# Water-cooled 2.5 cc glow engine with reduction drive, for model boats

## Who and why
- Owners of model boats of about 3 kg who want to swing a larger, slower propeller than a direct-drive engine can.
- Sold as one unit, ready to bolt in. Middle price class; about 3,000 a year.

## Targets
- Class rule: swept volume no more than 2.5 cc.
- 0.4 kW at 22,000 rpm, with bursts to 25,000 rpm when the propeller leaves the water.
- Propeller speed 11,000 to 14,000 rpm at full power.
- Steady idle at 3,000 rpm engine speed.
- Throttle from open to shut within 90 degrees of servo swing.
- Club noise rule: silencer chamber of at least 10 cc.
- Whole unit no more than 550 g, and within 150 mm long, 120 mm wide and 130 mm high.

## Must fit
- Hull bearers: four M4 screws on 54 x 70 mm, the 70 mm across the boat.
- Flexible propeller shaft, 4 mm, on the centre line, 23.5 mm below the top of the bearers. Thrust up to 40 N.
- The engine must lift off its drive and fit the usual 2.5 cc pattern: four M3 holes on 11 x 31.4 mm.
- Glow plug 1/4-32, 1.5 V.
- Silicone tube of 2.5 mm bore for fuel, tank pressure and water. The boat's pickup gives up to 1 bar.
- Starting by belt at the front, or from the stern with a hand-held starter: 7 mm hexagon socket, pushed in with up to 40 N. The socket must not be snatched round when the engine fires.

## Environment
- Spray, lake water, methanol fuel with oil, constant vibration.

## Maker
- A model-engine firm with general machining, grinding and gear cutting, and regular suppliers of castings, forgings, mouldings, pressings, sintered parts, heat treatment, plating and catalogue parts.

---

## What the numbers ask for

A bore of 15.2 mm and a stroke of 13.7 mm give π/4 × 15.2² × 13.7 = 2.49 cc, just inside the class. At 22,000 rpm, 0.4 kW needs 0.17 N m and a mean effective pressure of 4.4 bar. I design the drive for 0.2 N m.

I assume a gas peak of 40 bar. On the piston's 181 mm² that is 726 N, which sizes the pin, rod and big end. Turning the engine over compression takes an estimated 0.5 N m, which sizes the starter.

## Where the propeller shaft runs

The crank is overhung: two bearings in front, a crankpin behind. The pinion therefore sits at the flywheel end, and the output shaft runs back under the engine to the stern. Gears behind the engine would need a second crank web and journal there, a built-up crank or split rod, and the space the starter wants.

The shaft lies 23.5 mm below the bearers. The mount's ears add 3.5 mm and the plates under the engine 6 mm, so the gear centres are 33 mm apart. At module 1 that is 66 teeth in all:

- 26 and 40 teeth give 1.54:1 and 14,300 rpm at the propeller, too fast.
- 22 and 44 give 2:1 and exactly 11,000 rpm, with no margin.
- 24 and 42 give 1.75:1 and 12,570 rpm. I take these.

The mean tooth load is 0.2 N m / 12 mm = 17 N. That favours a gear of phenolic laminate against a hardened steel pinion, which runs quietly without an oil bath. The mean leaves out torque peaks, heat and the 28 m/s at the pitch line, so the teeth's strength and life must still be worked out.

## An engine that lifts off

Casting crankcase and mount in one would save two plates and eight screws, but the engine could not then be exchanged on the 11 x 31.4 mm pattern. So the crankcase has its own lugs and stands on two aluminium plates that reach over the mount's channel, one from each side. Their thickness sets the gear centres. The teeth are thinned by 0.08 mm on each gear, for 0.16 mm of backlash. The 3.2 mm holes leave just enough play to set the gears square.

## Sealing a 15 mm piston

The exhaust port is 11 mm wide, which is 93 degrees of the bore. A piston ring would be unsupported over that arc, so the piston has none. The chromed brass sleeve narrows by 0.05 mm toward the top and pinches the cold piston by 0.002 mm there. But A380, as drawn for the piston, grows more with heat than brass (21.8 against 20.5 µm/m K), and the piston runs hotter: each 10 K between them tightens the fit by 0.003 mm. The piston must change to a high-silicon alloy that grows less than brass, and the warm fit must then be proved by running. The top land, which runs hottest, is 0.08 mm smaller.

Two transfer ports blow toward the wall opposite the exhaust, and a boost port blows up along that wall. Mixture enters through a window in the hollow crankshaft. The rod is 7075 aluminium with a bronze bush at the big end.

## Keeping the head cool and the idle alive

An aluminium button closes the cylinder, and a jacket over it forms a ring channel 3.55 mm wide and 5.7 mm high between two O-rings. The head screws pass inside the inner ring and stay dry. Only a belt round the nipples, whose threads need it, keeps a 5 mm wall. Below it the wall is 2 mm, and above it the jacket narrows to 38 mm; a plain 48 mm cylinder would weigh 12 g more.

Idle depends on stored energy. The turning parts have an estimated inertia of 10 kg mm², of which the steel flywheel has 5.5. At 3,000 rpm that is ½ × 10⁻⁵ × 314² = 0.49 J, against an estimated 0.37 J for one compression. In aluminium the flywheel would leave 0.32 J, too little. Steel costs mass, which stays open until the mount is lighter.

## Starting from the stern

A one-way clutch lets the engine run away from the socket. The clutch is 10 mm across and cannot go inside a 7 mm hexagon. It sits further in, inside a hollow 13 mm starter shaft within the backplate, between two small bearings. The shaft keeps 1.2 mm of wall under its circlip groove. The clutch is rated at 0.9 N m against the 0.5 N m needed.

A disc on the clutch's spindle keeps the rod on the crankpin and is coupled to it by a sprung pin, which carries 0.5 N m / 6.85 mm = 73 N. The push of the socket goes through the circlip and a washer into the backplate, never into the disc or rod.

## One lever for air and idle fuel

A butterfly would meter only air. A rotating barrel can also slide: a slanted groove rides on the idle screw, so closing the throttle moves the barrel about 1 mm and pushes a tapered needle into the fuel jet. The barrel turns 68 degrees. Its 5.2 mm hole loses the throat after 63 degrees, so it shuts fully. A second needle sets the mixture at full throttle.

## Thrust and the output shaft

The shaft is stainless and runs in two 696 bearings, sealed against spray. The coupling's boss presses on the rear bearing's inner ring, and the outer ring rests on a shoulder in the mount: 40 N on 73 mm² is 0.55 MPa. The front bearing floats by 0.2 mm.

Between the bearings' shoulders the shaft narrows from 7.5 to 5 mm, as the full thickness would add 10 g. The drive's 0.2 N m × 1.75 = 0.35 N m stresses the waist to only 14 MPa, and the mean tooth load shifts the gear by about 0.01 mm.

## How it is made at 3,000 a year

- **Die cast A380:** crankcase, backplate, carburetor body, muffler shells and mount. The volume pays for small dies. They need draft and even walls, with stock left on seats and joint faces.
- **Turned, case hardened and ground:** crankshaft, piston pin and starter disc. The crank's threaded nose stays soft.
- **Turned from bar:** jacket, button, barrel, needles, nipples, flywheel, output shaft and coupling. Needles, nipples and output shaft have reliefs behind their threads.
- **Turned, hardened and ground:** starter shaft and drive pin.
- **Fitted in pairs:** sleeve and piston. The sleeve's ports are milled and its taper ground, then the bore is chromed and lapped to suit its own piston.
- **Milled and reamed:** connecting rod.
- **Hobbed:** both gears.
- **Milled from flat bar:** the plates, one shape for both sides.
- **Moulded:** throttle arm, fuel banjo and boot.
- **Bought:** bearings, clutch, plug, O-rings, circlips, washers, spring pin and standard screws.

## Order of assembly

1. Fit spring pin and bearings to the warm crankcase, then the crankshaft from behind.
2. Lower piston and rod in and hook the rod over the crankpin. Add sleeve, shims, button and jacket.
3. Fit spring, drive pin and disc, then the backplate with its starter shaft. Turn the hexagon until the pin snaps in.
4. Fit carburetor, cone, flywheel and pinion, then the plates.
5. Build the output shaft into the mount, with gear and coupling.
6. Bolt the engine down with the gears set square. Add muffler, nipples and plug, and test for leaks.

## Check against the brief

- Swept volume: met, 2.49 cc.
- Power: to be tested.
- **Bursts to 25,000 rpm: missed.** They take the starter's one-way clutch to its speed limit or past it; see the weak spots. The rest of the engine is still to be tested at that speed.
- Propeller speed: met, 12,570 rpm at 22,000.
- Idle at 3,000 rpm: to be tested; the energy sum is favourable.
- Throttle: met, 68 degrees of the allowed 90, with a servo arm as long as the throttle's.
- Silencer: met, about 14 cc.
- Size: met, 132 x 104 x 115 mm over coupling, pressure nipple and plug.
- **Mass: missed.** I estimate 570 g against 550 g. At least 20 g, plus whatever the slipping coupling adds, must come off the mount; how thin it can go has to be worked out, as a softer mount lets the gears shift.
- Hull holes (4.5 mm on 54 x 70 mm), shaft position (33 − 6 − 3.5 = 23.5 mm), engine pattern (3.2 mm on 11 x 31.4 mm), plug (1/4-32) and tubes (barbs of 4.1 and 4.8 mm for the 2.5 mm bore): met.
- Thrust of 40 N: to be tested. The mount's shoulder has ample area, but bearing life and the grip of the coupling's two screws on the propeller shaft are unproven.
- Belt start: the flywheel has a V groove for the belt; its grip is to be tested.
- Starter push: met, through circlip and washer into the backplate; 40 N on the circlip groove's 11 mm² is 3.6 MPa.
- **Freewheel: missed.** The layout frees the socket when the engine fires in its running direction, but a kick backwards would still lock the clutch and reach the socket. A slipping coupling must therefore join hexagon and starter shaft, set between the 0.5 N m needed and the clutch's 0.9 N m and proved with forced kicks. It adds length and some grams. Clutch life is to be tested.
- Water at 1 bar: to be leak tested; it puts only 38 N on the jacket.
- Resistance to spray and fuel: to be tested.
- Constant vibration: not shown. Thread locker, nylon inserts or a spring washer secure the screws and nuts; the crank's unbalance must be worked out and the fastenings tested.
- Price class: not costed.

Known weak spots:

- The one-way clutch overruns whenever the engine runs, near or above its speed limit at 25,000 rpm. It is a wearing part. One that its maker allows above 25,000 rpm, and still rates at 0.9 N m, must replace it; failing that, the starter must uncouple once the engine runs, which costs parts.
- The starter shaft has no seal except its long, oil-wet bush. Dry, that could pass an estimated 4 to 10% of the idle air. If this upsets the idle on test, the bush needs a seal ring.
- No dowels locate the engine, so the gears must be set square by hand.
- The coupling has no joint and relies on the flexible propeller shaft.
- There is no clutch to the propeller, so it turns at idle.

The slipping coupling, the faster clutch, the lighter mount and the piston's new alloy aren't in the model that follows; I still have to put them in. All four hold up its release, the coupling first, because a hand holds the socket.

design.py (build123d, millimetres) builds the pieces and their assembly, and ends with product, the parts list, where each made piece names the folder of its shop programs. Its other words: bodies: what moves as one, the first standing still; joins: how the copies of a body hold; joints: a tree, each at 0 in the pose drawn; holds_by: the pair that keeps a setting, or hand, or load; flexible: thin and springy; stops: copies that meet at the end of a range; loops: pins that close a linkage; couples: gears, screws, belts and cables; followers: pushed along until they touch; springs: their two ends; order: each copy with the way it comes from, and how far; show: about six seconds of the product at work; stands: false if it is held, hung or bolted down; mounted: what a wall, door or bench holds; comes_out: pulls right out; part_of: the larger machine; yearly: how many are made in a year; spec: the ratings, loads, sizes and flows of such a product; aside: pushed off its place meanwhile. Part 1 of 2:

FILE: design.py
"""Water-cooled 2.5 cc marine glow engine on a reduction mount."""
from math import acos, cos, degrees, pi, radians, sin, tan

from build123d import *

# The engine's origin is where the crank and cylinder axes cross; x runs aft.

UP, DOWN = (Align.CENTER, Align.CENTER, Align.MIN), (Align.CENTER, Align.CENTER, Align.MAX)
SIDES = (-1, 1)
PITCH = {2.5: 0.45, 3: 0.5, 4: 0.7, 5: 0.8}
FINE, NEEDLE_PITCH, PLUG_D, PLUG_PITCH = 0.5, 0.35, 6.35, 25.4 / 32  # the plug's thread is 1/4-32
DRAFT = 1
GLAND_W, GLAND_DEPTH, NEEDLE_GLAND, LEAD_IN = 1.4, 0.8, 0.75, 0.4  # grooves for O-rings of 1 mm cord, and the chamfer that lets them and the bearings in


def steps(z, *rows):
    """(diameter, z) points of a round form from z on; a row is (d, end) or, for a cone, (d0, d1, end)."""
    points = []
    for *d, end in rows:
        points += [p for p in ((d[0], z), (d[-1], end)) if p not in points]
        z = end
    return points


def gland(d, z, bore, depth=GLAND_DEPTH):
    """Rows of a land of diameter d up to an O-ring groove at z, which seals in bore."""
    return (d, z - GLAND_W / 2), (bore - 2 * depth, z + GLAND_W / 2)


def outline(*corners):
    """A face through (x, y) or (x, y, radius) corners."""
    face = Face(Wire.make_polygon([c[:2] for c in corners]))
    for c in corners:
        if len(c) > 2:
            face = face.fillet_2d(c[2], [face.vertices().sort_by_distance((*c[:2], 0))[0]])
    return face if face.normal_at().Z > 0 else -face


def mirrored(half):
    """Corners of an outline that is symmetric about x = 0."""
    return [*half, *[(-x, *rest) for x, *rest in reversed(half) if x]]


def section(outside, inside=None):
    """Half section of a round piece about Z."""
    inside = inside or [(0, outside[0][1]), (0, outside[-1][1])]
    return Plane.XZ * outline(*[(d / 2, *rest) for d, *rest in outside + inside[::-1]])


def hole(*bores):
    """Cuts (diameter, depth) bores down from the current locations."""
    for d, depth in bores:
        Cylinder(d / 2, depth, align=DOWN, mode=Mode.SUBTRACT)


def tapped(d, depth, pitch=None):
    """The bores of a blind thread: the thread itself, and the tap drill beyond it."""
    pitch = pitch or PITCH[d]
    return (d, depth), (d - pitch, depth + 2 * pitch)


def facing(origin, way):
    return Plane(origin, z_dir=way).location


def polar(r, angle):
    return r * cos(radians(angle)), r * sin(radians(angle))


# Running gear
BORE, STROKE, ROD_L = 15.2, 13.7, 25
BORE_TAPER, BORE_PINCH, CHROME, TOP_LAND = 0.05, 0.002, 0.01, 1  # the plated bore narrows upward and just pinches the cold, ringless piston at the top
THROW = STROKE / 2
PISTON_L, PIN_HEIGHT, CROWN_T = 14, 6.85, 1.8
BOSS_GAP, BOSS_SHIFT = 5.8, 0.8  # the front boss lies close to the rod; the rear one lets it slide off the crankpin
PIN_Z = THROW + ROD_L
PIN_D, PIN_L, CLIP_X, CLIP_WIRE, CLIP_GROOVE = 4, 12.8, 6.7, 0.4, 4.4
ROD_W, SHANK_W, SHANK_T, BIG_END, SMALL_END, BUSH_D, CRANKPIN_D = 3.5, 4, 2.5, 7.9, 6.6, 5.5, 4.5
OIL_D, OIL_ANGLE, BUSH_FIT = 1, 45, 0.02  # the big end is oiled through its shoulder
JOURNAL_D, NOSE_D, WEB_D, GAS_D = 10, 7, 20.6, 7
WEB_BACK, WEB_FACE, CRANKPIN_END = -6.5, -2, ROD_W / 2
WINDOW_X, WINDOW_W, WINDOW_FLOOR, WINDOW_LEAD = -19.2, 7, 2.5, 45
DRIVE_PIN_D, DRIVE_PIN_L, DRIVE_HOLE = 2.5, 4.5, 6.5  # sprung pin from the crankpin into the starter disc
FRONT_BEARING, REAR_BEARING, SHAFT_BEARING = (7, 19, 6, 10.8), (10, 19, 5, 12.9), (6, 15, 5, 8.9)  # 607, 6800, 696: bore, outside, width, inner ring
RELIEF_D, RELIEF_L = 15, 0.5
CASE_FIT, CRANK_FIT = 0.014, -0.008  # interference: the crank's bearings are shrunk into the case (N6), and the crank slides into them (g5)
SHAFT_FIT, MOUNT_FIT, END_FLOAT = 0.003, -0.008, 0.2  # the output bearings are pressed on their shaft (k5) and float in the mount (H7)

# Crankcase
NOSE_X, NOSE_RING_X, CASE_FRONT, CASE_REAR, DECK = -36, -28.5, -14, 14, 38
NOSE_RING_D, NOSE_TUBE_D, CASE_D, CHAMBER_D = 23, 16, 25.5, 22
REAR_SEAT_X = -7
FIN_Z, FIN_PITCH, FIN_T, FIN_X, FIN_Y, SMALL_FIN_Z = 28.1, 2.9, 1.5, 15.5, 14.5, (23, 25.6)
LUG_L, LUG_Y, LUG_T, LUG_SEAT = 21, 20, 4, 13
LUG_HOLES = [(i * 5.5, j * 15.7) for j in SIDES for i in SIDES]  # the 11 x 31.4 pattern of 2.5 cc engines
CLOSE_HOLE = 3.2  # for M3 in lugs and plates, ISO 273 fine: just the play to set the gears square
HEAD_HOLES = [(i * 8.5, j * 8.5) for j in SIDES for i in SIDES]
COVER_HOLES = [(i * 9.75, j * 9.75) for j in SIDES for i in SIDES]
HEAD_THREAD, COVER_THREAD = 5.8, 6.2
SLEEVE_D, SLEEVE_FOOT, BORE_FLOOR, THROAT = 18.5, 13.5, 10.5, (17, 13)
TRANSFER_ANGLES, TRANSFER_D, TRANSFER_OFFSET, TRANSFER_TOP = (0, 180, 270), 10, 6, 28.5
EXHAUST_Y, EXHAUST_Z, DUCT = 17.5, 27.6, (13, 5, 1.5)
STACK_X, STACK_Z = 16, 24.6  # the muffler's screws
STACK = mirrored([(STACK_X + 3, STACK_Z - 3, 2.9), (STACK_X + 3, FIN_Z, 2.9), (10, FIN_Z), (9, 32.5, 2.5)])
CARB_AT, CARB_TILT = (-29.5, 0, 27), 25
CARB = Pos(CARB_AT) * Rot(0, -CARB_TILT, 0)
SOCKET_TOP, SOCKET_FLOOR, SOCKET_D, SOCKET_W, PORT_D, PORT_END = -9.2, -19.3, 10, 13.5, 6.5, -28
PINCH_AT, PINCH_D = (5.8, -15), 4

# Head
FLANGE_D, FLANGE_T, SHIM_D, SHIM_T, HEAD_CLEAR = 23, 2, 20.8, 0.2, 3.4  # the sleeve's flange is scalloped round the head screws
DOWEL_D, DOWEL_L, DOWEL_HOLE, DOWEL_NOTCH = 1.5, 6, 4.5, 1.7  # a spring pin keeps the ports in line
DOWEL_AT = polar(FLANGE_D / 2, 25)  # midway in the cylinder's wall, 1.5 d from the sleeve's seat and the roots of the fins
BUTTON_Z = DECK + FLANGE_T + 2 * SHIM_T
JACKET_D, JACKET_Z, JACKET_H, WELL_D = 48, 39, 16, 14
JACKET_FOOT_D, JACKET_TOP_D, BELT_H = 42, 38, 8  # only a belt round the nipples keeps the full wall
WATER_D, HUB_D, ROOF_T, LAND_H, PLUG_SEAT = 38, 31, 2.5, 3.2, 7
WATER_ANGLES = 270, 130  # the outlet points past the muffler's nose
BUTTON_H = JACKET_Z + JACKET_H - ROOF_T - BUTTON_Z
NIPPLE_Z, NIPPLE_SEAT, NIPPLE_D, NIPPLE_L, NIPPLE_AF, SPOT_D, WASHER_T = 8, 23.7, 4, 5.2, 6, 7, 0.5  # barb for silicone tube of 2.5 mm bore

# Backplate and starter shaft
COVER_T, HEX_AF, HEX_D, HEX_L, STARTER_END = 2.5, 7, 8, 7, 25.5  # the hexagon takes a 7 mm socket
DISC_X, DISC_T, DISC_HUB = CRANKPIN_END + 0.25, 2, 0.2
NOTCH_D, NOTCH_DEPTH, EDGE_BREAK = 2.7, 1.2, 0.2  # the drive pin snaps into this round notch, so the disc always turns with the crank
# The disc's spindle runs in the hollow starter shaft, in a roller clutch between two bearings; it locks when the hexagon is turned clockwise
DISC_BEARING, CLUTCH, CLUTCH_GAP = (6, 10, 2.5, 6.9), (6, 10, 8), 0.1  # MR106 and HF0608
CLUTCH_FIT, SPINDLE_FIT = 0.01, -0.004  # all three are pressed into the starter shaft (N6), and the spindle slides into them (h6)
STARTER_X = DISC_X + DISC_T + DISC_HUB
CLUTCH_X = STARTER_X + DISC_BEARING[2] + CLUTCH_GAP
DISC_SEATS = STARTER_X, CLUTCH_X + CLUTCH[2] + CLUTCH_GAP
STARTER_L, SPINDLE_L = STARTER_END - STARTER_X, CLUTCH[2] + 2 * (DISC_BEARING[2] + CLUTCH_GAP)
STARTER_D, STARTER_FLANGE, STARTER_FLOAT = 13, 0.8, 0.1
STARTER_BUSH_D, THRUST_D, THRUST_T, COVER_SEAL = 15, 17, 0.6, -2.2  # a long bush, wet with the fuel's oil, seals the shaft, and its flange holds it aft
SPIGOT_L = CASE_REAR - STARTER_X - STARTER_FLANGE - STARTER_FLOAT - THRUST_T
# A circlip and a washer, in a recess, lead the push of the starter's socket into the backplate
RECESS_D, RECESS_Z, THRUST_WASHER = 20, 1.5, (STARTER_D, 19, 0.5)  # the recess's floor, and a DIN 988 shim
CIRCLIP_T, CIRCLIP_GROOVE, CIRCLIP_SLOT = 1, 12.4, 1.1  # DIN 471 for a 13 mm shaft
CIRCLIP_X = CASE_REAR + RECESS_Z + THRUST_WASHER[2]
COVER_BOSSES = [(i * 15, 15.5) for i in SIDES]
COVER = mirrored([(12.9, -12.9, 3), (20, 5, 3), (17, 17.5, 2)])

# Gears and flywheel
MODULE, PINION_TEETH, GEAR_TEETH, BACKLASH = 1, 24, 42, 0.08
CENTRES = MODULE * (PINION_TEETH + GEAR_TEETH) / 2
CRANK_Z = CENTRES + MODULE * (GEAR_TEETH + 2) / 2
GEAR_X, PINION_W, GEAR_W, PINION_BORE, GEAR_BORE = -38.5, 7, 7, 14, 12  # bores
FLYWHEEL_D, FLYWHEEL_L, GROOVE_D, NUT_RECESS, NOSE_FLAT = 32.5, 21.5, 14.5, 3.5, 2.8
FLYWHEEL_X = GEAR_X - FLYWHEEL_L
CONE_D, CONE_L, CONE_COLLAR, TAPER, SLIT_W = 10, 7.5, 2.2, 10, 0.8
CRANK_TIP, FLAT_END = -63, -44  # M5 nose with a driving flat

# Mount, about the middle of its top face
MOUNT_X, PLATE_T = 3, 6
MOUNT_L, DECK_T, EAR_Y, WAIST_Y, WALL_Y, CHANNEL_H, FLOOR_T = 71, 3.5, 44.5, 32, 26.3, 22, 2.5
SHAFT_Z = PLATE_T - CENTRES
EAR_HOLES = [(i * 27, j * 35) for j in SIDES for i in SIDES]
EAR_HOLE_D, EAR_SEAT = 4.5, (9, 0.3)  # for M4 screws and ISO 7089 washers
PLATE_HOLES = [(-22.5, 22.5), (0, 26.5)]
PLATE = [(-30.5, LUG_SEAT), (10.7, LUG_SEAT), (10.7, WAIST_Y - 0.3), (-15.5, WAIST_Y - 0.3), (-30.5, 25)]
PLATE_THREAD, TUNNEL_D, BEARING_X, BEARING_BOSSES = 7, 11.5, 34.5, (11, 17)
BOSS_R, PAD_X = 11, 27  # the bearing bosses rise into the channel as pads
SHAFT_D, SHAFT_FLAT, SHAFT_TIP, SHAFT_TAIL = 6, 2.5, -56, 49
HUB_L = -BEARING_X + MOUNT_X - GEAR_X + GEAR_W
COUPLING_D, COUPLING_L, SET_SCREW_Z, PROP_SHAFT_D = 15, 31.5, 7.5, 4  # takes the 4 mm end of the boat's flexible propeller shaft
GRIP_Z, GRIP_ANGLES = 26, (180, 270)  # two set screws grip that shaft
SHAFT_POSE = -75

# Carburetor, about the crossing of throat and barrel
BARREL_D, AIR_D, INTAKE_D, INTAKE_TOP, INTAKE_LIP, SPIGOT_END = 10, 5.2, 11.5, 13.5, 12.3, -18.5
BODY_NEAR, BODY_FAR, BODY_FOOT, COLLAR_D, COLLAR_L, BARREL_FLOOR = -8.25, 10.5, -8, 12.4, 2, 8
COLLAR_ROOT = 13.2  # the boot seals on the machined collar and on this shoulder
SPIGOT_ROOT = 13.4  # a round shoulder backs the upper O-ring of the spigot all round
THROTTLE, BARREL_LEAD, SLOT_SLANT, SLOT_FLOOR, SLOT_W, SLOT_Z, SLOT_ANGLE = 34, 5.4, 12, 2.5, 2.5, 5.8, 213
IDLE_TILT, IDLE_OFFSET, IDLE_Y, IDLE_FACE, IDLE_TIP, IDLE_SPRING = 30, 3.65, -5.75, 10, 1.5, 4.5
IDLE_THREAD, IDLE_IN = 5.6, 880  # degrees by which the idle screw goes in
IDLE_HEAD = IDLE_FACE + IDLE_SPRING
IDLE = Rot(0, -IDLE_TILT, 0) * Pos(-IDLE_OFFSET, IDLE_Y, 0)
ARM_Z, ARM_T, STEM_D, STEM_END, STEM_FLAT, NUT_AF, NUT_L = 13.25, 2.5, 5, 20, 2, 7.5, 8.5
ARM_HOLES = [(12.3, 1.5), (15.6, 3.2)]
NEEDLE_Y, NEEDLE_BOSS, NEEDLE_THREAD, BANJO_H, HOUSING_AF, HOUSING_HEX, HOUSING_D, HOUSING_TOP = 12.5, 10, 6, 4.5, 7, 5, 6.5, 15
BANJO_GAP = 0.88 * WASHER_T  # the housing squeezes the banjo's fibre washers
BANJO_PILOT = 1.5  # a land under the hexagon centres the banjo and its upper washer round the fuel waist
HOUSING_Z = NEEDLE_BOSS + BANJO_H + 2 * BANJO_GAP
SPRAY_D, SPRAY_COLLAR, GALLERY_D, GALLERY_END, SPRING_SEAT, FEED_Z, FEED_D = 2.5, BARREL_FLOOR - 0.5, 2, 13.2, -3.5, -BANJO_GAP - BANJO_H / 2, 1
NEEDLE_D, NEEDLE_NECK, RELIEF_W, NEEDLE_OPEN = 2.5, 1.9, 1.2, 620  # both needles stand so many degrees off their seats
LOW_THREAD, LOW_HEAD, LOW_GUIDE = 15, STEM_END + 1.3, 5.5  # the thread's start, the head's underside, and the bore of the O-ring
HIGH_THREAD, HIGH_HEAD, HIGH_GUIDE, HIGH_FLOOR = 1.5, 8, 5, 6  # likewise, and the floor of that bore
LOW_SEAL, HIGH_SEAL = LOW_HEAD + 1.3, HIGH_HEAD + 1.4

# Muffler, about its own axis
MUFFLER_AT, MUFFLER_D, MUFFLER_NOSE, MUFFLER_SEAM, MUFFLER_CONE, MUFFLER_TAIL = (0, 36, 35), 21, -16.5, 30, 45, 58
GASKET_T, NECK_THREAD, LIP_D, LIP_L, NOSE_T = 0.5, 8, 19, 2, 4.5
NECK_L = MUFFLER_AT[1] - EXHAUST_Y - GASKET_T
TAP_AT = (5, 13.5, 0)  # tank pressure nipple
OUTLET_AT, OUTLET_D = polar(6.5, 10), 5
SEAM_W, SEAM_H = 0.5, 0.2  # the seam along each side of the tail

ALONG_X = Rot(0, 90, 0)
FROM_NEAR = Rot(90, 0, 0)

# Turned forms as (diameter, z), outside and inside
SHOULDER_X = NOSE_X + FRONT_BEARING[2]
REAR_BEARING_X = REAR_SEAT_X - REAR_BEARING[2]
NUT_X = FLYWHEEL_X + NUT_RECESS
CRANK_OUT = steps(CRANK_TIP, (4, 5, CRANK_TIP + 0.5), (5, NUT_X - 0.8), (3.8, NUT_X + 0.5), (NOSE_D - 0.6, NOSE_D - 0.03, NUT_X + 1),
                  (NOSE_D - 0.03, NOSE_X), (NOSE_D + CRANK_FIT, SHOULDER_X), (JOURNAL_D - 0.6, JOURNAL_D - 0.05, SHOULDER_X + 0.5),
                  (JOURNAL_D - 0.05, REAR_BEARING_X), (JOURNAL_D + CRANK_FIT, REAR_SEAT_X + 0.1), (12.5, WEB_BACK), (WEB_D, WEB_FACE))
GAS_END = WINDOW_X - WINDOW_W / 2
WEB = [(-12, -12), (-12, 12), (-1, 12), (1, 4.8, 3), (12, 3.2), (12, -3.2), (1, -4.8, 3), (-1, -12)]
SLEEVE_L = DECK + FLANGE_T - SLEEVE_FOOT
SLEEVE_OUT = steps(0, (SLEEVE_D - 0.6, SLEEVE_D - 0.03, 0.5), (SLEEVE_D - 0.03, SLEEVE_L - FLANGE_T), (FLANGE_D, SLEEVE_L))
PINCH_Z = PIN_Z - PIN_HEIGHT + PISTON_L - TOP_LAND - SLEEVE_FOOT
BRASS_BORE = BORE - BORE_PINCH + 2 * CHROME  # under the chrome, which is not drawn
SLEEVE_IN = steps(0, (BORE + 0.6, BRASS_BORE + BORE_TAPER, 1), (BRASS_BORE + BORE_TAPER, BRASS_BORE, PINCH_Z), (BRASS_BORE, SLEEVE_L))
# Loop scavenging: the transfers blow toward the wall opposite the exhaust, and the boost port up along that wall
# Each window's direction, offset to the side, rise, level, width and height
TRANSFER_AIM, BOOST_RISE = 25, 55
PORTS = {"exhaust": (90, 0, 0, 27.55, 11, 4.5), "rear transfer": (TRANSFER_AIM, -3.3, 0, 26.5, 6.4, 3),
         "front transfer": (180 - TRANSFER_AIM, 3.3, 0, 26.5, 6.4, 3), "boost": (270, 0, BOOST_RISE, 25.3, 6.5, 2.6)}
PORT_R, PORT_IN, PORT_OUT = 1.1, 4, 6
PISTON_OUT = steps(0, (BORE, PISTON_L - TOP_LAND), (BORE - 0.08, PISTON_L))  # the top land runs hottest
ARCH_W, ARCH_H, POCKET = 8, 2, (BOSS_GAP, 10.6, 2.1)
SKIRT_IN = steps(0, (13.2, ARCH_H))  # the pin's bosses reach down to the arches
PIN_OUT = steps(0, (PIN_D - 0.01, PIN_L))
DRIVE_PIN_OUT = steps(0, (DRIVE_PIN_D - 0.08, DRIVE_PIN_L - 0.2), (DRIVE_PIN_D - 0.08, 2, DRIVE_PIN_L))
PIN_IN = steps(0, (2, PIN_L))
# The groove round the bush joins its oil hole to the rod's, however it is pressed in; the bore closes by 0.01 then
BUSH_OUT = steps(0, (BUSH_D - 0.2, BUSH_D + BUSH_FIT, 0.3), (BUSH_D + BUSH_FIT, (ROD_W - OIL_D) / 2), (BUSH_D - 0.3, (ROD_W + OIL_D) / 2), (BUSH_D + BUSH_FIT, ROD_W))
BUSH_IN = steps(0, (CRANKPIN_D + 0.01, ROD_W))
BUTTON_SEALS = LAND_H / 2, BUTTON_H - LAND_H / 2
BUTTON_OUT = steps(-1, (BORE - 0.1, 0), *gland(WATER_D - 0.1, BUTTON_SEALS[0], WATER_D), (WATER_D - 0.1, LAND_H),
                   *gland(HUB_D - 0.1, BUTTON_SEALS[1], HUB_D), (HUB_D - 0.1, BUTTON_H))
BUTTON_IN = steps(-1, (10, 6.6, 2), (PLUG_D, PLUG_SEAT), (WELL_D, BUTTON_H))
JACKET_OUT = steps(0, (JACKET_FOOT_D - 1, JACKET_FOOT_D, 0.5), (JACKET_FOOT_D, NIPPLE_Z - BELT_H / 2), (JACKET_D, NIPPLE_Z + BELT_H / 2),
                   (JACKET_TOP_D, JACKET_H - 0.8), (JACKET_TOP_D, JACKET_TOP_D - 1.6, JACKET_H))
HUB_Z = JACKET_H - ROOF_T - LAND_H
JACKET_IN = steps(0, (WATER_D + 0.8, WATER_D, 1), (WATER_D, HUB_Z), (HUB_D + 0.5, HUB_D, HUB_Z + 0.6), (HUB_D, JACKET_H - ROOF_T),
                  (WELL_D, JACKET_H - 0.4), (WELL_D, WELL_D + 0.8, JACKET_H))
NIPPLE_OUT = steps(-NIPPLE_L, (3.3, NIPPLE_D, 0.35 - NIPPLE_L), (NIPPLE_D, -1.2), (3.3, 0), (5.9, 7, 0.3), (7, 3), (7, 5.9, 3.3), (3.6, 6.5), (4.8, 6.8), (4.8, 3.4, 9.9))
NIPPLE_IN = steps(-NIPPLE_L, (2, 9.9))
DISC_OUT = steps(0, (WEB_D - 2 * EDGE_BREAK, WEB_D, EDGE_BREAK), (WEB_D, DISC_T), (DISC_BEARING[3], DISC_T + DISC_HUB),
                 (CLUTCH[0] + SPINDLE_FIT, DISC_T + DISC_HUB + SPINDLE_L - 0.5), (CLUTCH[0] + SPINDLE_FIT, CLUTCH[0] - 0.5, DISC_T + DISC_HUB + SPINDLE_L))
STARTER_JOURNAL, GROOVE_END, HEX_Z = STARTER_D - 0.04, CIRCLIP_X + CIRCLIP_T - STARTER_X, STARTER_L - HEX_L

STARTER_OUT = [(THRUST_D, 0), (THRUST_D, STARTER_FLANGE), (STARTER_JOURNAL, STARTER_FLANGE, 0.5), (STARTER_JOURNAL, GROOVE_END - CIRCLIP_SLOT),
               *steps(GROOVE_END - CIRCLIP_SLOT, (CIRCLIP_GROOVE, GROOVE_END), (STARTER_JOURNAL, HEX_Z - LEAD_IN), (STARTER_JOURNAL, STARTER_D - 2 * LEAD_IN, HEX_Z),
                      (HEX_D, STARTER_L - 0.6), (HEX_D, 6.8, STARTER_L))]
CLUTCH_SEAT = CLUTCH[1] - CLUTCH_FIT
STARTER_IN = steps(0, (CLUTCH_SEAT + 2 * EDGE_BREAK, CLUTCH_SEAT, LEAD_IN), (CLUTCH_SEAT, SPINDLE_L), (8.8, SPINDLE_L + 0.2))  # blind, so the crankcase stays shut
STARTER_BUSH_OUT = steps(-SPIGOT_L - THRUST_T, (THRUST_D, -SPIGOT_L), (STARTER_BUSH_D + BUSH_FIT, RECESS_Z - 0.5), (STARTER_BUSH_D + BUSH_FIT, STARTER_BUSH_D - 0.3, RECESS_Z))
STARTER_BUSH_IN = steps(-SPIGOT_L - THRUST_T, (STARTER_D + 2 * THRUST_T, STARTER_D + 0.01, -SPIGOT_L), (STARTER_D + 0.01, RECESS_Z))

COVER_OUT = steps(-SPIGOT_L, (CHAMBER_D - 1.05, CHAMBER_D - 0.05, 0.5 - SPIGOT_L), *gland(CHAMBER_D - 0.05, COVER_SEAL, CHAMBER_D), (CHAMBER_D - 0.05, 0))
FLYWHEEL_OUT = steps(0, (FLYWHEEL_D, 1.7), (FLYWHEEL_D, GROOVE_D, 5.4), (GROOVE_D, 7.2), (GROOVE_D, FLYWHEEL_D, 10.7), (FLYWHEEL_D, 12.4),
                     (21, FLYWHEEL_L - PINION_W), (PINION_BORE + 0.03, FLYWHEEL_L - 0.4), (PINION_BORE + 0.03, PINION_BORE - 0.6, FLYWHEEL_L))
FLYWHEEL_IN = steps(0, (14, NUT_RECESS), (NOSE_D, FLYWHEEL_L - 6), (CONE_D - 12 * tan(radians(TAPER)), CONE_D, FLYWHEEL_L))
CONE_SPAN = CONE_L + GEAR_X - NOSE_X
CONE_OUT = steps(0, (CONE_D - 2 * CONE_SPAN * tan(radians(TAPER)), CONE_D + 2 * (CONE_L - CONE_COLLAR - CONE_SPAN) * tan(radians(TAPER)), CONE_L - CONE_COLLAR), (10.7, CONE_L))
CONE_IN = steps(0, (NOSE_D, CONE_L))
SEAT_X = BEARING_X - SHAFT_BEARING[2]
HUB_X = -BEARING_X - HUB_L
SHAFT_OUT = steps(SHAFT_TIP, (4, 5, SHAFT_TIP + 0.5), (5, HUB_X - 0.8), (3.8, HUB_X + 0.5), (SHAFT_D - 0.6, SHAFT_D - 0.03, HUB_X + 1), (SHAFT_D - 0.03, -BEARING_X),
                  (SHAFT_D + SHAFT_FIT, -SEAT_X), (7.5, 3 - SEAT_X), (5, SEAT_X - 3), (7.5, SEAT_X), (SHAFT_D + SHAFT_FIT, BEARING_X), (SHAFT_D - 0.03, SHAFT_TAIL - 0.5), (SHAFT_D - 0.03, 5, SHAFT_TAIL))
SHAFT_FLATS = [(HUB_X, -BEARING_X), (BEARING_X + SET_SCREW_Z - 3, BEARING_X + SET_SCREW_Z + 3)]
HUB_OUT = steps(0, (GEAR_BORE - 0.6, GEAR_BORE + 0.08, 0.5), (GEAR_BORE + 0.08, GEAR_W), (23, GEAR_W + 3), (8.6, HUB_L))
COUPLING_OUT = [*steps(0, (8.6, 1.5), (COUPLING_D, 1.5 + 1))[:-1], (COUPLING_D, COUPLING_L - 3.5, 8), (10.5, COUPLING_L)]
COUPLING_IN = steps(0, (SHAFT_D, SHAFT_TAIL - BEARING_X + 1.5), (PROP_SHAFT_D, COUPLING_L))
BARREL_OUT = steps(-6.5, (BARREL_D - 0.04, ARM_Z), (STEM_D, STEM_END - 0.35), (STEM_D, 4.3, STEM_END))
BARREL_IN = steps(-6.5, (7, SPRING_SEAT), (SPRAY_D + 0.1, 0), (NEEDLE_D - NEEDLE_PITCH, LOW_THREAD - 2), (NEEDLE_D, STEM_END))
NUT_OUT = steps(0, (8.7, 4), (8.7, 7.4, 4.4), (7.4, NUT_L - 0.3), (7.4, 6.8, NUT_L))
NUT_THREAD = STEM_END - ARM_Z - ARM_T + 0.15
NUT_IN = steps(0, (STEM_D, NUT_THREAD), (LOW_GUIDE, NUT_L - LEAD_IN), (LOW_GUIDE, LOW_GUIDE + LEAD_IN, NUT_L))


def needle_shank(start, head, seal, guide, end):
    """Rows of a needle from its thread on: the relief, and the head with its O-ring groove."""
    return (NEEDLE_NECK, NEEDLE_D, start), (NEEDLE_D, head - RELIEF_W), (NEEDLE_NECK, head), *gland(guide - 0.1, seal, guide, NEEDLE_GLAND), (guide - 0.1, end)


# A point finds the jet, and the taper behind it meters from half throttle down to idle
LOW_OUT = steps(-0.6, (0.5, 1.05, -0.3), (1.05, 1.4, 1.1), (1.4, 3), (NEEDLE_NECK, LOW_THREAD - 0.3), *needle_shank(LOW_THREAD, LOW_HEAD, LOW_SEAL, LOW_GUIDE, 25.2))
SPRAYBAR_OUT = steps(0.3, (SPRAY_D - 0.3, SPRAY_COLLAR), (6.8, BARREL_FLOOR), (SPRAY_D + 0.03, NEEDLE_Y - 1.3))  # the barrel spring holds the collar down
SPRAYBAR_IN = steps(0.3, (1.2, NEEDLE_Y - 1.3))
HOUSING_OUT = steps(-10.5, (4.3, 5, -10.15), (5, -5), (4.2, -BANJO_PILOT - LEAD_IN), (4.2, 5, -BANJO_PILOT), (5, 0),
                    (6.9, 8.2, 0.3), (8.2, HOUSING_HEX - 0.4), (8.2, 6.9, HOUSING_HEX), (HOUSING_D, HOUSING_TOP))
HOUSING_IN = steps(-10.5, (1, -5), (NEEDLE_D - NEEDLE_PITCH, HIGH_THREAD - 2), (NEEDLE_D, HIGH_FLOOR), (HIGH_GUIDE, HOUSING_TOP - LEAD_IN), (HIGH_GUIDE, HIGH_GUIDE + LEAD_IN, HOUSING_TOP))
HIGH_OUT = steps(-6.5, (0.3, 1.2, -3.8), (1.2, -1.6), (1.2, NEEDLE_NECK, -1), (NEEDLE_NECK, HIGH_THREAD - 0.3), *needle_shank(HIGH_THREAD, HIGH_HEAD, HIGH_SEAL, HIGH_GUIDE, HOUSING_TOP + 0.6))
IDLE_OUT = steps(IDLE_TIP, (1.9, IDLE_THREAD), (2.5, IDLE_HEAD - RELIEF_W), (1.9, IDLE_HEAD), (4, IDLE_HEAD + 2.2), (4, 3.4, IDLE_HEAD + 2.5))
PINCH_OUT = steps(-12, (2.3, 3, -11.65), (3, -6.2), (2.3, -5), (PINCH_D - 0.05, SOCKET_W / 2 - 0.3))
DRIVER_SLOT = (1, 1)
BOOT_OUT = [(15, 0), (15, 4.5, 0.8), (BARREL_D + 2, 4.5)]
BOOT_IN = steps(0, (COLLAR_D - 0.7, 3.3), (BARREL_D - 0.6, 4.5))
FRONT_OUT = [(8, MUFFLER_NOSE), (MUFFLER_D, MUFFLER_NOSE + 5, 8), (MUFFLER_D, MUFFLER_SEAM)]
FRONT_IN = [(17, MUFFLER_NOSE + NOSE_T, 4), (18.2, MUFFLER_SEAM - LIP_L - 0.3), (LIP_D, MUFFLER_SEAM - LIP_L - 0.3), (LIP_D, MUFFLER_SEAM)]
REAR_OUT = steps(MUFFLER_SEAM - LIP_L, (LIP_D - 0.2, MUFFLER_SEAM), (MUFFLER_D + 0.3, MUFFLER_D - 0.2, MUFFLER_CONE), (MUFFLER_D - 0.2, 9, MUFFLER_TAIL))
REAR_IN = steps(MUFFLER_SEAM - LIP_L, (16.8, 16.2, MUFFLER_CONE + 1), (16.2, 7, MUFFLER_TAIL - 2))


def turned(outside, inside=None):
    with BuildPart() as piece:
        revolve(section(outside, inside), Axis.Z)
    return piece.part


def case_body(stock=0):
    """The crankcase's outside, parted at y = 0, with stock on its joint faces."""
    with BuildPart() as fins:
        with BuildSketch(Plane.XZ):
            with Locations(*[(0, FIN_Z + i * FIN_PITCH) for i in range(3)]):
                Rectangle(40, FIN_T)
            with Locations((0, DECK)):
                Rectangle(40, 3.6)
        extrude(amount=15, both=True, taper=DRAFT)
        with BuildSketch():
            add(outline(*mirrored([(FIN_X - 0.4, -FIN_Y, 10), (FIN_X, 0), (FIN_X - 0.4, FIN_Y, 10)])))
        extrude(amount=DECK + stock, mode=Mode.INTERSECT)
    with BuildPart() as small_fins:
        with BuildSketch(Plane.XZ):
            with Locations(*[(0, z) for z in SMALL_FIN_Z]):
                Rectangle(19.5, FIN_T)
        extrude(amount=15, taper=DRAFT)
        Cylinder(FIN_Y, DECK, align=UP, mode=Mode.INTERSECT)
    with BuildPart() as bosses:
        with BuildSketch(Plane.XZ):
            with Locations(*[(CASE_REAR - 3.5, z) for _, z in COVER_HOLES[::2]]):
                Rectangle(10, 5.9)
        extrude(amount=12.5, both=True, taper=DRAFT)
        fillet(bosses.edges().filter_by(lambda e: abs(e.center().Y) > 12 and e.length > 8), 2.5)
    with BuildPart() as case:
        revolve(ALONG_X * section(steps(NOSE_X - 1, (NOSE_RING_D, NOSE_RING_X), (NOSE_RING_D, NOSE_TUBE_D, NOSE_RING_X + 0.4), (NOSE_TUBE_D, CASE_FRONT - 0.5),
                                        (NOSE_TUBE_D, CASE_D - 1.5, CASE_FRONT), (CASE_D - 1.5, CASE_D, CASE_FRONT + 1), (CASE_D, CASE_REAR + 1))), Axis.X)
        with BuildSketch():
            Ellipse(13.3, 12.4)
        extrude(amount=FIN_Z)
        with BuildSketch(Plane.XY.offset(FIN_Z)):
            add(outline(*mirrored([(12.4, -12.5, 7), (12.9, 0), (12.4, 12.5, 7)])))
        extrude(amount=DECK - FIN_Z)
        add([fins.part, small_fins.part, bosses.part])
        # Bulge over the boost passage, with its name pad
        with BuildPart(mode=Mode.PRIVATE) as bulge:
            with BuildSketch(Plane.XZ):
                add(outline(*mirrored([(8.7, 1), (7.9, 21.5)])))
            extrude(amount=12.6, taper=DRAFT)
            chamfer(bulge.edges().group_by(Axis.Y)[0].sort_by(Axis.Z)[-1], 1.6)
        add(bulge.part)
        with BuildSketch(Plane.XZ.offset(12)):
            with Locations((0, 11.5)):
                RectangleRounded(14, 9, 1)
        extrude(amount=0.9, taper=5)
        # Lugs and the ribs of the nose
        with BuildSketch(Plane.XZ):
            with Locations((0, LUG_T / 2 - 0.25)):
                Rectangle(LUG_L + 0.4, LUG_T + 0.8)
        extrude(amount=LUG_Y, both=True, taper=0.6)
        with BuildSketch(Plane.XZ):
            with Locations(*[((NOSE_RING_X + CASE_FRONT) / 2, i * 2.7) for i in SIDES]):
                Rectangle(CASE_FRONT - NOSE_RING_X + 2, 2.2)
        extrude(amount=10.5, both=True, taper=2)
        # Carburetor socket and pinch bolt boss
        with BuildSketch(Plane.XZ):
            with Locations(Pos(CARB_AT[0], CARB_AT[2]) * Rot(0, 0, CARB_TILT)):
                top = SOCKET_TOP + stock + 0.2
                add(outline((-7.2, top), (-7.2, -22), (3, -28), (6.5, -24), (6.5, -19.5), (9.5, -17.5, 3), (9.5, -12.5, 3), (7.2, -11), (7.2, top)))
        extrude(amount=SOCKET_W / 2, both=True, taper=DRAFT)
        with BuildSketch(Plane.XZ):
            add(outline((-17, 6), (-12, 6), (-12, 18), (-17, 18)))
        extrude(amount=2, both=True, taper=5)
        # Exhaust stack
        with BuildSketch(Plane.XZ):
            add(outline(*STACK))
        extrude(amount=-EXHAUST_Y - stock, taper=DRAFT)
        with Locations(facing((NOSE_X - stock, 0, 0), (-1, 0, 0)), facing((CASE_REAR + stock, 0, 0), (1, 0, 0))):
            Cylinder(19, 2, align=UP, mode=Mode.SUBTRACT)
    return case.part


def rod_throat():
    with BuildPart() as core:
        with BuildSketch(Plane.XY.offset(SLEEVE_FOOT)):
            SlotOverall(*THROAT, rotation=90)
        extrude(amount=-SLEEVE_FOOT, taper=1.5)
    return core.part


def duct(length):
    """The exhaust passage, from just outside its flange face inward along -Z."""
    with BuildPart() as core:
        with BuildSketch(Plane.XY.offset(1)):
            RectangleRounded(*DUCT)
        extrude(amount=-length - 1, taper=DRAFT)
    return core.part


CASE_SEAT = REAR_BEARING[1] - CASE_FIT
CASE_IN = steps(NOSE_X, (CASE_SEAT + 2 * LEAD_IN, CASE_SEAT, NOSE_X + LEAD_IN), (CASE_SEAT, SHOULDER_X), (RELIEF_D, SHOULDER_X + RELIEF_L), (JOURNAL_D, REAR_BEARING_X - RELIEF_L),
                (RELIEF_D, REAR_BEARING_X), (CASE_SEAT, REAR_SEAT_X - LEAD_IN), (CASE_SEAT, CASE_SEAT + 2 * LEAD_IN, REAR_SEAT_X),
                (CHAMBER_D, CASE_REAR - LEAD_IN), (CHAMBER_D, CHAMBER_D + 2 * LEAD_IN, CASE_REAR))
CASE_DUCT = Pos(0, EXHAUST_Y, EXHAUST_Z) * Rot(-90, 0, 0)


def make_crankcase():
    with BuildPart() as case:
        add(case_body())
        revolve(ALONG_X * section(CASE_IN), Axis.X, mode=Mode.SUBTRACT)
        add([rod_throat(), CASE_DUCT * duct(EXHAUST_Y - 5)], mode=Mode.SUBTRACT)
        with Locations((0, 0, DECK)):
            hole((SLEEVE_D, DECK - BORE_FLOOR))
            with Locations(*HEAD_HOLES):
                hole(*tapped(3, HEAD_THREAD))
            with Locations(DOWEL_AT):
                hole((DOWEL_D, DOWEL_HOLE))
        with Locations(*[(*polar(TRANSFER_OFFSET, a), TRANSFER_TOP) for a in TRANSFER_ANGLES]):
            hole((TRANSFER_D, TRANSFER_TOP - BORE_FLOOR))
        with Locations(*[facing((CASE_REAR, y, z), (1, 0, 0)) for y, z in COVER_HOLES]):
            hole(*tapped(2.5, COVER_THREAD))
        with Locations(*[facing((i * STACK_X, EXHAUST_Y, STACK_Z), (0, 1, 0)) for i in SIDES]):
            hole((2.7, EXHAUST_Y))
        with Locations(*[(0, j * (LUG_SEAT + 5), 0) for j in SIDES]):
            Box(LUG_L + 2, 10, 2, align=DOWN, mode=Mode.SUBTRACT)
        with Locations(*[(x, y, LUG_T + 1) for x, y in LUG_HOLES]):
            hole((CLOSE_HOLE, LUG_T + 1))
        with Locations(CARB * Pos(0, 0, SOCKET_TOP)):
            Box(15, 15, 1, align=UP, mode=Mode.SUBTRACT)
            hole((SOCKET_D, SOCKET_TOP - SOCKET_FLOOR), (PORT_D, SOCKET_TOP - PORT_END))
        with Locations(CARB * Pos(PINCH_AT[0], 0, PINCH_AT[1]) * FROM_NEAR):
            Cylinder(PINCH_D / 2, SOCKET_W, mode=Mode.SUBTRACT)
    return case.part


def make_crankshaft():
    with BuildPart() as crank:
        revolve(section(CRANK_OUT), Axis.Z)
        # The web is cut away beside the crankpin, which leaves the counterweight
        with BuildSketch(Plane.XY.offset(WEB_BACK)):
            Circle(WEB_D / 2 + 1)
            add(outline(*WEB), mode=Mode.SUBTRACT)
        extrude(amount=WEB_FACE - WEB_BACK, mode=Mode.SUBTRACT)
        with Locations((THROW, 0, CRANKPIN_END)):
            Cylinder(CRANKPIN_D / 2 - 0.02, CRANKPIN_END - WEB_FACE, align=DOWN)
            hole((DRIVE_PIN_D, DRIVE_HOLE))
        with Locations((0, 0, WEB_FACE)):
            hole((GAS_D, WEB_FACE - GAS_END))
        with Locations(Rot(0, 0, -WINDOW_LEAD) * Pos(WINDOW_FLOOR + 2, 0, WINDOW_X)):
            Box(4, 12, WINDOW_W, mode=Mode.SUBTRACT)
        with Locations(Rot(0, 0, -WINDOW_LEAD) * Pos(NOSE_FLAT + 1, 0, FLAT_END)):
            Box(2, 8, 20, align=DOWN, mode=Mode.SUBTRACT)
    return crank.part


def port_axis(direction, offset, rise, level):
    """A window's place at the bore; z points outward along its cut."""
    return Rot(0, 0, direction) * Pos(BORE / 2, offset, level - SLEEVE_FOOT) * Rot(0, 90 + rise, 0)

def make_sleeve():
    with BuildPart() as sleeve:
        revolve(section(SLEEVE_OUT, SLEEVE_IN), Axis.Z)
        for *place, width, height in PORTS.values():
            with BuildSketch(Plane(port_axis(*place)).offset(-PORT_IN)):
                RectangleRounded(height, width, PORT_R)
            extrude(amount=PORT_IN + PORT_OUT, mode=Mode.SUBTRACT)
        with Locations(*HEAD_HOLES):
            Hole(HEAD_CLEAR / 2)
        with Locations(DOWEL_AT):
            Hole(DOWEL_NOTCH / 2)
    return sleeve.part


def make_piston():
    with BuildPart() as piston:
        revolve(section(PISTON_OUT), Axis.Z)
        revolve(section(SKIRT_IN), Axis.Z, mode=Mode.SUBTRACT)
        with BuildSketch():
            with Locations((BOSS_SHIFT, 0)):
                RectangleRounded(*POCKET)
        extrude(amount=PISTON_L - CROWN_T, mode=Mode.SUBTRACT)
        Box(BORE + 1, ARCH_W, ARCH_H, align=UP, mode=Mode.SUBTRACT)
        with Locations(Pos(0, 0, PIN_HEIGHT) * ALONG_X):
            Cylinder(PIN_D / 2, BORE + 1, mode=Mode.SUBTRACT)
            with Locations(*[(0, 0, i * CLIP_X) for i in SIDES]):
                Cylinder(CLIP_GROOVE / 2, CLIP_WIRE + 0.1, mode=Mode.SUBTRACT)
    return piston.part


def rod_outline():
    with BuildSketch() as plan:
        Circle(BIG_END / 2)
        with Locations((ROD_L, 0)):
            Circle(SMALL_END / 2)
        Rectangle(ROD_L, SHANK_W, align=(Align.MIN, Align.CENTER))
        fillet(plan.vertices().filter_by(lambda v: abs(abs(v.Y) - SHANK_W / 2) < 0.01), 3)
    return plan.sketch.face()


SHANK_SPAN = (BIG_END / 2 + 1, ROD_L - SMALL_END / 2 - 1)

OIL_HOLES = [facing(polar(BIG_END / 2 + 0.1, OIL_ANGLE), polar(1, OIL_ANGLE)), facing((ROD_L + SMALL_END / 2, 0), (1, 0))]


def make_connecting_rod():
    with BuildPart() as rod:
        extrude(rod_outline(), ROD_W / 2, both=True)
        with Locations(*[(sum(SHANK_SPAN) / 2, 0, i * (SHANK_T + 1) / 2) for i in SIDES]):
            Box(SHANK_SPAN[1] - SHANK_SPAN[0], BIG_END, 1, mode=Mode.SUBTRACT)
        Hole(BUSH_D / 2)
        with Locations((ROD_L, 0)):
            Hole(PIN_D / 2)
        with Locations(*OIL_HOLES):
            hole((OIL_D, 2))
    return rod.part


def make_rod_bush():
    with BuildPart() as bush:
        revolve(section(BUSH_OUT, BUSH_IN), Axis.Z)
        with Locations(facing((*polar(BUSH_D, OIL_ANGLE), ROD_W / 2), polar(1, OIL_ANGLE))):
            hole((OIL_D, BUSH_D))
    return bush.part


def make_piston_pin():
    return turned(PIN_OUT, PIN_IN)


def make_drive_pin():
    return turned(DRIVE_PIN_OUT)


def make_head_shim():
    with BuildPart() as shim:
        Cylinder(SHIM_D / 2, SHIM_T, align=UP)
        Hole(BORE / 2)
    return shim.part


def make_head_button():
    with BuildPart() as button:
        revolve(section(BUTTON_OUT, BUTTON_IN), Axis.Z)
        with Locations(*HEAD_HOLES):
            Hole(HEAD_CLEAR / 2)
    return button.part


WATER_PORTS = [facing((*polar(NIPPLE_SEAT, a), NIPPLE_Z), polar(1, a)) for a in WATER_ANGLES]


def make_water_jacket():
    with BuildPart() as jacket:
        revolve(section(JACKET_OUT, JACKET_IN), Axis.Z)
        with Locations(*HEAD_HOLES):
            Hole(HEAD_CLEAR / 2)
        with Locations(*WATER_PORTS):
            Cylinder(SPOT_D / 2, 1, align=UP, mode=Mode.SUBTRACT)
            hole((NIPPLE_D, 6))
    return jacket.part


def hexagonal(outside, inside, flats):
    """A piece turned from hexagon bar."""
    with BuildPart() as piece:
        revolve(section(outside, inside), Axis.Z)
        with BuildSketch():
            RegularPolygon(flats / 2, 6, major_radius=False)
        extrude(amount=20, both=True, mode=Mode.INTERSECT)
    return piece.part


def make_nipple():
    return hexagonal(NIPPLE_OUT, NIPPLE_IN, NIPPLE_AF)


def cover_body(stock=0):
    """The backplate as cast, parted at its rear face."""
    with BuildPart() as cover:
        with BuildSketch(Plane.XY.offset(COVER_T)):
            add(outline(*COVER))
        extrude(amount=-COVER_T - stock, taper=2)
        with BuildSketch(Plane.XY.offset(COVER_T)):
            with Locations(*COVER_BOSSES):
                Circle(3)
        extrude(amount=-4, taper=2)
    return cover.part


def make_backplate():
    with BuildPart() as cover:
        add(cover_body())
        revolve(section(COVER_OUT), Axis.Z)
        with Locations((0, 0, COVER_T)):
            hole((RECESS_D, COVER_T - RECESS_Z))
        with Locations(facing((0, 0, -SPIGOT_L), (0, 0, -1))):
            CounterSinkHole(STARTER_BUSH_D / 2, STARTER_BUSH_D / 2 + LEAD_IN, counter_sink_angle=90)
        with Locations(*[(x, y, COVER_T) for x, y in COVER_HOLES]):
            CounterSinkHole(2.7 / 2, 5.6 / 2, counter_sink_angle=90)
        with Locations(*COVER_BOSSES):
            Hole(3 / 2)
    return cover.part


def make_starter_bush():
    return turned(STARTER_BUSH_OUT, STARTER_BUSH_IN)


def make_starter_disc():
    with BuildPart() as disc:
        revolve(section(DISC_OUT), Axis.Z)
        with Locations(facing((THROW, 0, 0), (0, 0, -1))):
            hole((NOTCH_D, NOTCH_DEPTH))
        chamfer(disc.edges(Select.LAST).filter_by(GeomType.CIRCLE).sort_by(Axis.Z)[0], EDGE_BREAK)
    return disc.part


def make_starter_shaft():
    with BuildPart() as shaft:
        revolve(section(STARTER_OUT), Axis.Z)
        revolve(section(STARTER_IN), Axis.Z, mode=Mode.SUBTRACT)
        with BuildSketch(Plane.XY.offset(STARTER_L)):
            Circle(STARTER_D)
            RegularPolygon(HEX_AF / 2, 6, major_radius=False, mode=Mode.SUBTRACT)
        extrude(amount=-HEX_L, mode=Mode.SUBTRACT)
    return shaft.part


def d_section(d, flat):
    """A round hole with one flat, toward +x."""
    with BuildSketch() as shape:
        Circle(d / 2)
        with Locations((flat + d / 2, 0)):
            Rectangle(d, d, mode=Mode.SUBTRACT)
    return shape.sketch.face()


def make_flywheel():
    with BuildPart() as wheel:
        revolve(section(FLYWHEEL_OUT), Axis.Z)
        revolve(section(FLYWHEEL_IN[:2]), Axis.Z, mode=Mode.SUBTRACT)
        revolve(section(FLYWHEEL_IN[-2:]), Axis.Z, mode=Mode.SUBTRACT)
        extrude(d_section(NOSE_D, NOSE_FLAT + 0.03), FLYWHEEL_L, mode=Mode.SUBTRACT)
    return wheel.part


def make_split_cone():
    with BuildPart() as cone:
        revolve(section(CONE_OUT, CONE_IN), Axis.Z)
        Box(CONE_D, SLIT_W, CONE_L, align=(Align.MIN, Align.CENTER, Align.MIN), mode=Mode.SUBTRACT)
    return cone.part


def spur_gear(teeth, width, bore):
    """Involute teeth of 20 degrees, the first on +x."""
    pitch = MODULE * teeth / 2
    base, root, tip = pitch * cos(radians(20)), pitch - 1.25 * MODULE, pitch + MODULE
    involute = lambda r: tan(acos(min(base / r, 1))) - acos(min(base / r, 1))
    half = lambda r: degrees((pi * MODULE / 2 - BACKLASH) / (2 * pitch) + involute(pitch) - involute(r))
    radii = [root + (tip - root) * i / 4 for i in range(5)]
    with BuildPart() as gear:
        with BuildSketch():
            with BuildLine():
                for a in [360 * k / teeth for k in range(teeth)]:
                    rising, falling = (Spline(*[polar(r, a + i * half(r)) for r in radii]) for i in SIDES)
                    RadiusArc(rising @ 1, falling @ 1, -tip)
                    RadiusArc(falling @ 0, polar(root, a + 360 / teeth - half(root)), -root)
            make_face()
            Circle(bore / 2, mode=Mode.SUBTRACT)
        extrude(amount=width)
    return gear.part


def make_pinion():
    return spur_gear(PINION_TEETH, PINION_W, PINION_BORE)


def make_driven_gear():
    return spur_gear(GEAR_TEETH, GEAR_W, GEAR_BORE)


def make_gear_hub():
    with BuildPart() as hub:
        revolve(section(HUB_OUT), Axis.Z)
        extrude(d_section(SHAFT_D, SHAFT_FLAT + 0.03), HUB_L, mode=Mode.SUBTRACT)
    return hub.part


def make_output_shaft():
    with BuildPart() as shaft:
        revolve(section(SHAFT_OUT), Axis.Z)
        for start, end in SHAFT_FLATS:
            with Locations((SHAFT_FLAT + 1, 0, start)):
                Box(2, SHAFT_D, end - start, align=UP, mode=Mode.SUBTRACT)
    return shaft.part


GRIPS = [facing((*polar(PROP_SHAFT_D / 2, a), GRIP_Z), polar(1, a)) for a in GRIP_ANGLES]


def make_coupling():
    with BuildPart() as coupling:
        revolve(section(COUPLING_OUT, COUPLING_IN), Axis.Z)
        with Locations(facing((COUPLING_D / 2, 0, SET_SCREW_Z), (1, 0, 0))):
            hole((4, COUPLING_D / 2))
        with Locations(*[place * Pos(0, 0, -1) for place in GRIPS]):
            Cylinder(3 / 2, COUPLING_D / 2, align=UP, mode=Mode.SUBTRACT)
    return coupling.part


def keel(radius):
    """Section of the shaft tunnel: round below, with flanks that open toward the channel."""
    lean = radians(10)
    root = radius / cos(lean) - (SHAFT_Z + CHANNEL_H) * tan(lean)
    return outline(*mirrored([(0, SHAFT_Z - radius / sin(lean), radius), (root, 0.1 - CHANNEL_H, 1.5), (root + 2, 0.1 - CHANNEL_H), (root + 2, 1.5 - CHANNEL_H)]))


def mount_body(stock=0):
    """The mount's outside, which narrows downward from the parting at its top."""
    ear = [(MOUNT_L / 2, EAR_Y, 8), (22.5, EAR_Y, 10), (11.5, WAIST_Y, 10)]
    with BuildPart() as mount:
        with BuildSketch(Plane.YZ):
            add(outline(*mirrored([(WALL_Y - 0.7, -CHANNEL_H, 4), (WALL_Y, -DECK_T, 1.5), (EAR_Y + 1, -DECK_T), (EAR_Y + 1, 1)])))
        extrude(amount=MOUNT_L / 2, both=True)
        # The bosses of the rear plate screws blend into the walls
        with Locations(*[(PLATE_HOLES[1][0], j * (WALL_Y - 0.5)) for j in SIDES]):
            add(turned([(10.4, -17.5, 3), (11.4, -1)]))
        fillet(mount.edges(Select.NEW), 1.5)
        with BuildSketch(Plane.YZ):
            add(keel(7.5))
        extrude(amount=MOUNT_L / 2, both=True)
        for i, length in zip(SIDES, BEARING_BOSSES):
            with BuildSketch(Plane.YZ.offset(i * (MOUNT_L / 2 - length)).rotated((0, -i * 1.5, 0))):
                add(keel(BOSS_R))
            extrude(amount=length, dir=(i, 0, 0))
        with BuildSketch(Plane.XY.offset(1)):
            add(outline(*mirrored([(x, -y, r) for x, y, r in ear[::-1]] + ear)))
        extrude(amount=-45, taper=DRAFT, mode=Mode.INTERSECT)
        split(bisect_by=Plane.XY.offset(stock), keep=Keep.BOTTOM)
    return mount.part


def trough():
    """The channel in which the crankcase lies; it is narrower under the front plate screws."""
    with BuildPart() as core:
        with BuildSketch(Plane.XY.offset(1)):
            add(outline(*[(y, x) for x, y in mirrored([(18.5, -45), (18.5, -18), (23.3, -15), (23.3, 45)])]))
        extrude(amount=FLOOR_T - CHANNEL_H - 1, taper=2)
        fillet(core.edges().group_by(Axis.Z)[0].filter_by(lambda e: abs(e.center().Y) > 1), 3)
        with Locations(*[facing((0, 0, SHAFT_Z), (i, 0, 0)) for i in SIDES]):
            add(turned([(BOSS_R, PAD_X - 0.6), (2 * BOSS_R, PAD_X, 1), (2 * BOSS_R, 46)]), mode=Mode.SUBTRACT)
    return core.part


MOUNT_SEAT, SEAT_FLOORS = SHAFT_BEARING[1] - MOUNT_FIT, (SEAT_X - END_FLOAT, SEAT_X)  # the propeller's thrust holds the rear bearing on its shoulder
MOUNT_END = MOUNT_L / 2 - 0.7


def make_mount():
    with BuildPart() as mount:
        add(mount_body())
        add(trough(), mode=Mode.SUBTRACT)
        for i, floor in zip(SIDES, SEAT_FLOORS):
            with Locations(facing((0, 0, SHAFT_Z), (i, 0, 0))):
                add(turned(steps(-1, (TUNNEL_D, floor), (MOUNT_SEAT, MOUNT_END - LEAD_IN), (MOUNT_SEAT, MOUNT_SEAT + 2 * (LEAD_IN + 1), MOUNT_END + 1))), mode=Mode.SUBTRACT)
        with Locations(*EAR_HOLES):
            hole(EAR_SEAT, (EAR_HOLE_D, DECK_T))
        with Locations(*[(x, j * y) for x, y in PLATE_HOLES for j in SIDES]):
            hole(*tapped(3, PLATE_THREAD))
        with Locations(*[(PLATE_HOLES[0][0], j * PLATE_HOLES[0][1]) for j in SIDES]):
            hole((2.5, CHANNEL_H))
    return mount.part


PLATE_BORES = PLATE_HOLES + [(x - MOUNT_X, y) for x, y in LUG_HOLES if y > 0]


def make_adapter_plate():
    with BuildPart() as plate:
        extrude(outline(*PLATE), PLATE_T)
        with Locations(*PLATE_BORES):
            Hole(CLOSE_HOLE / 2)
    return plate.part
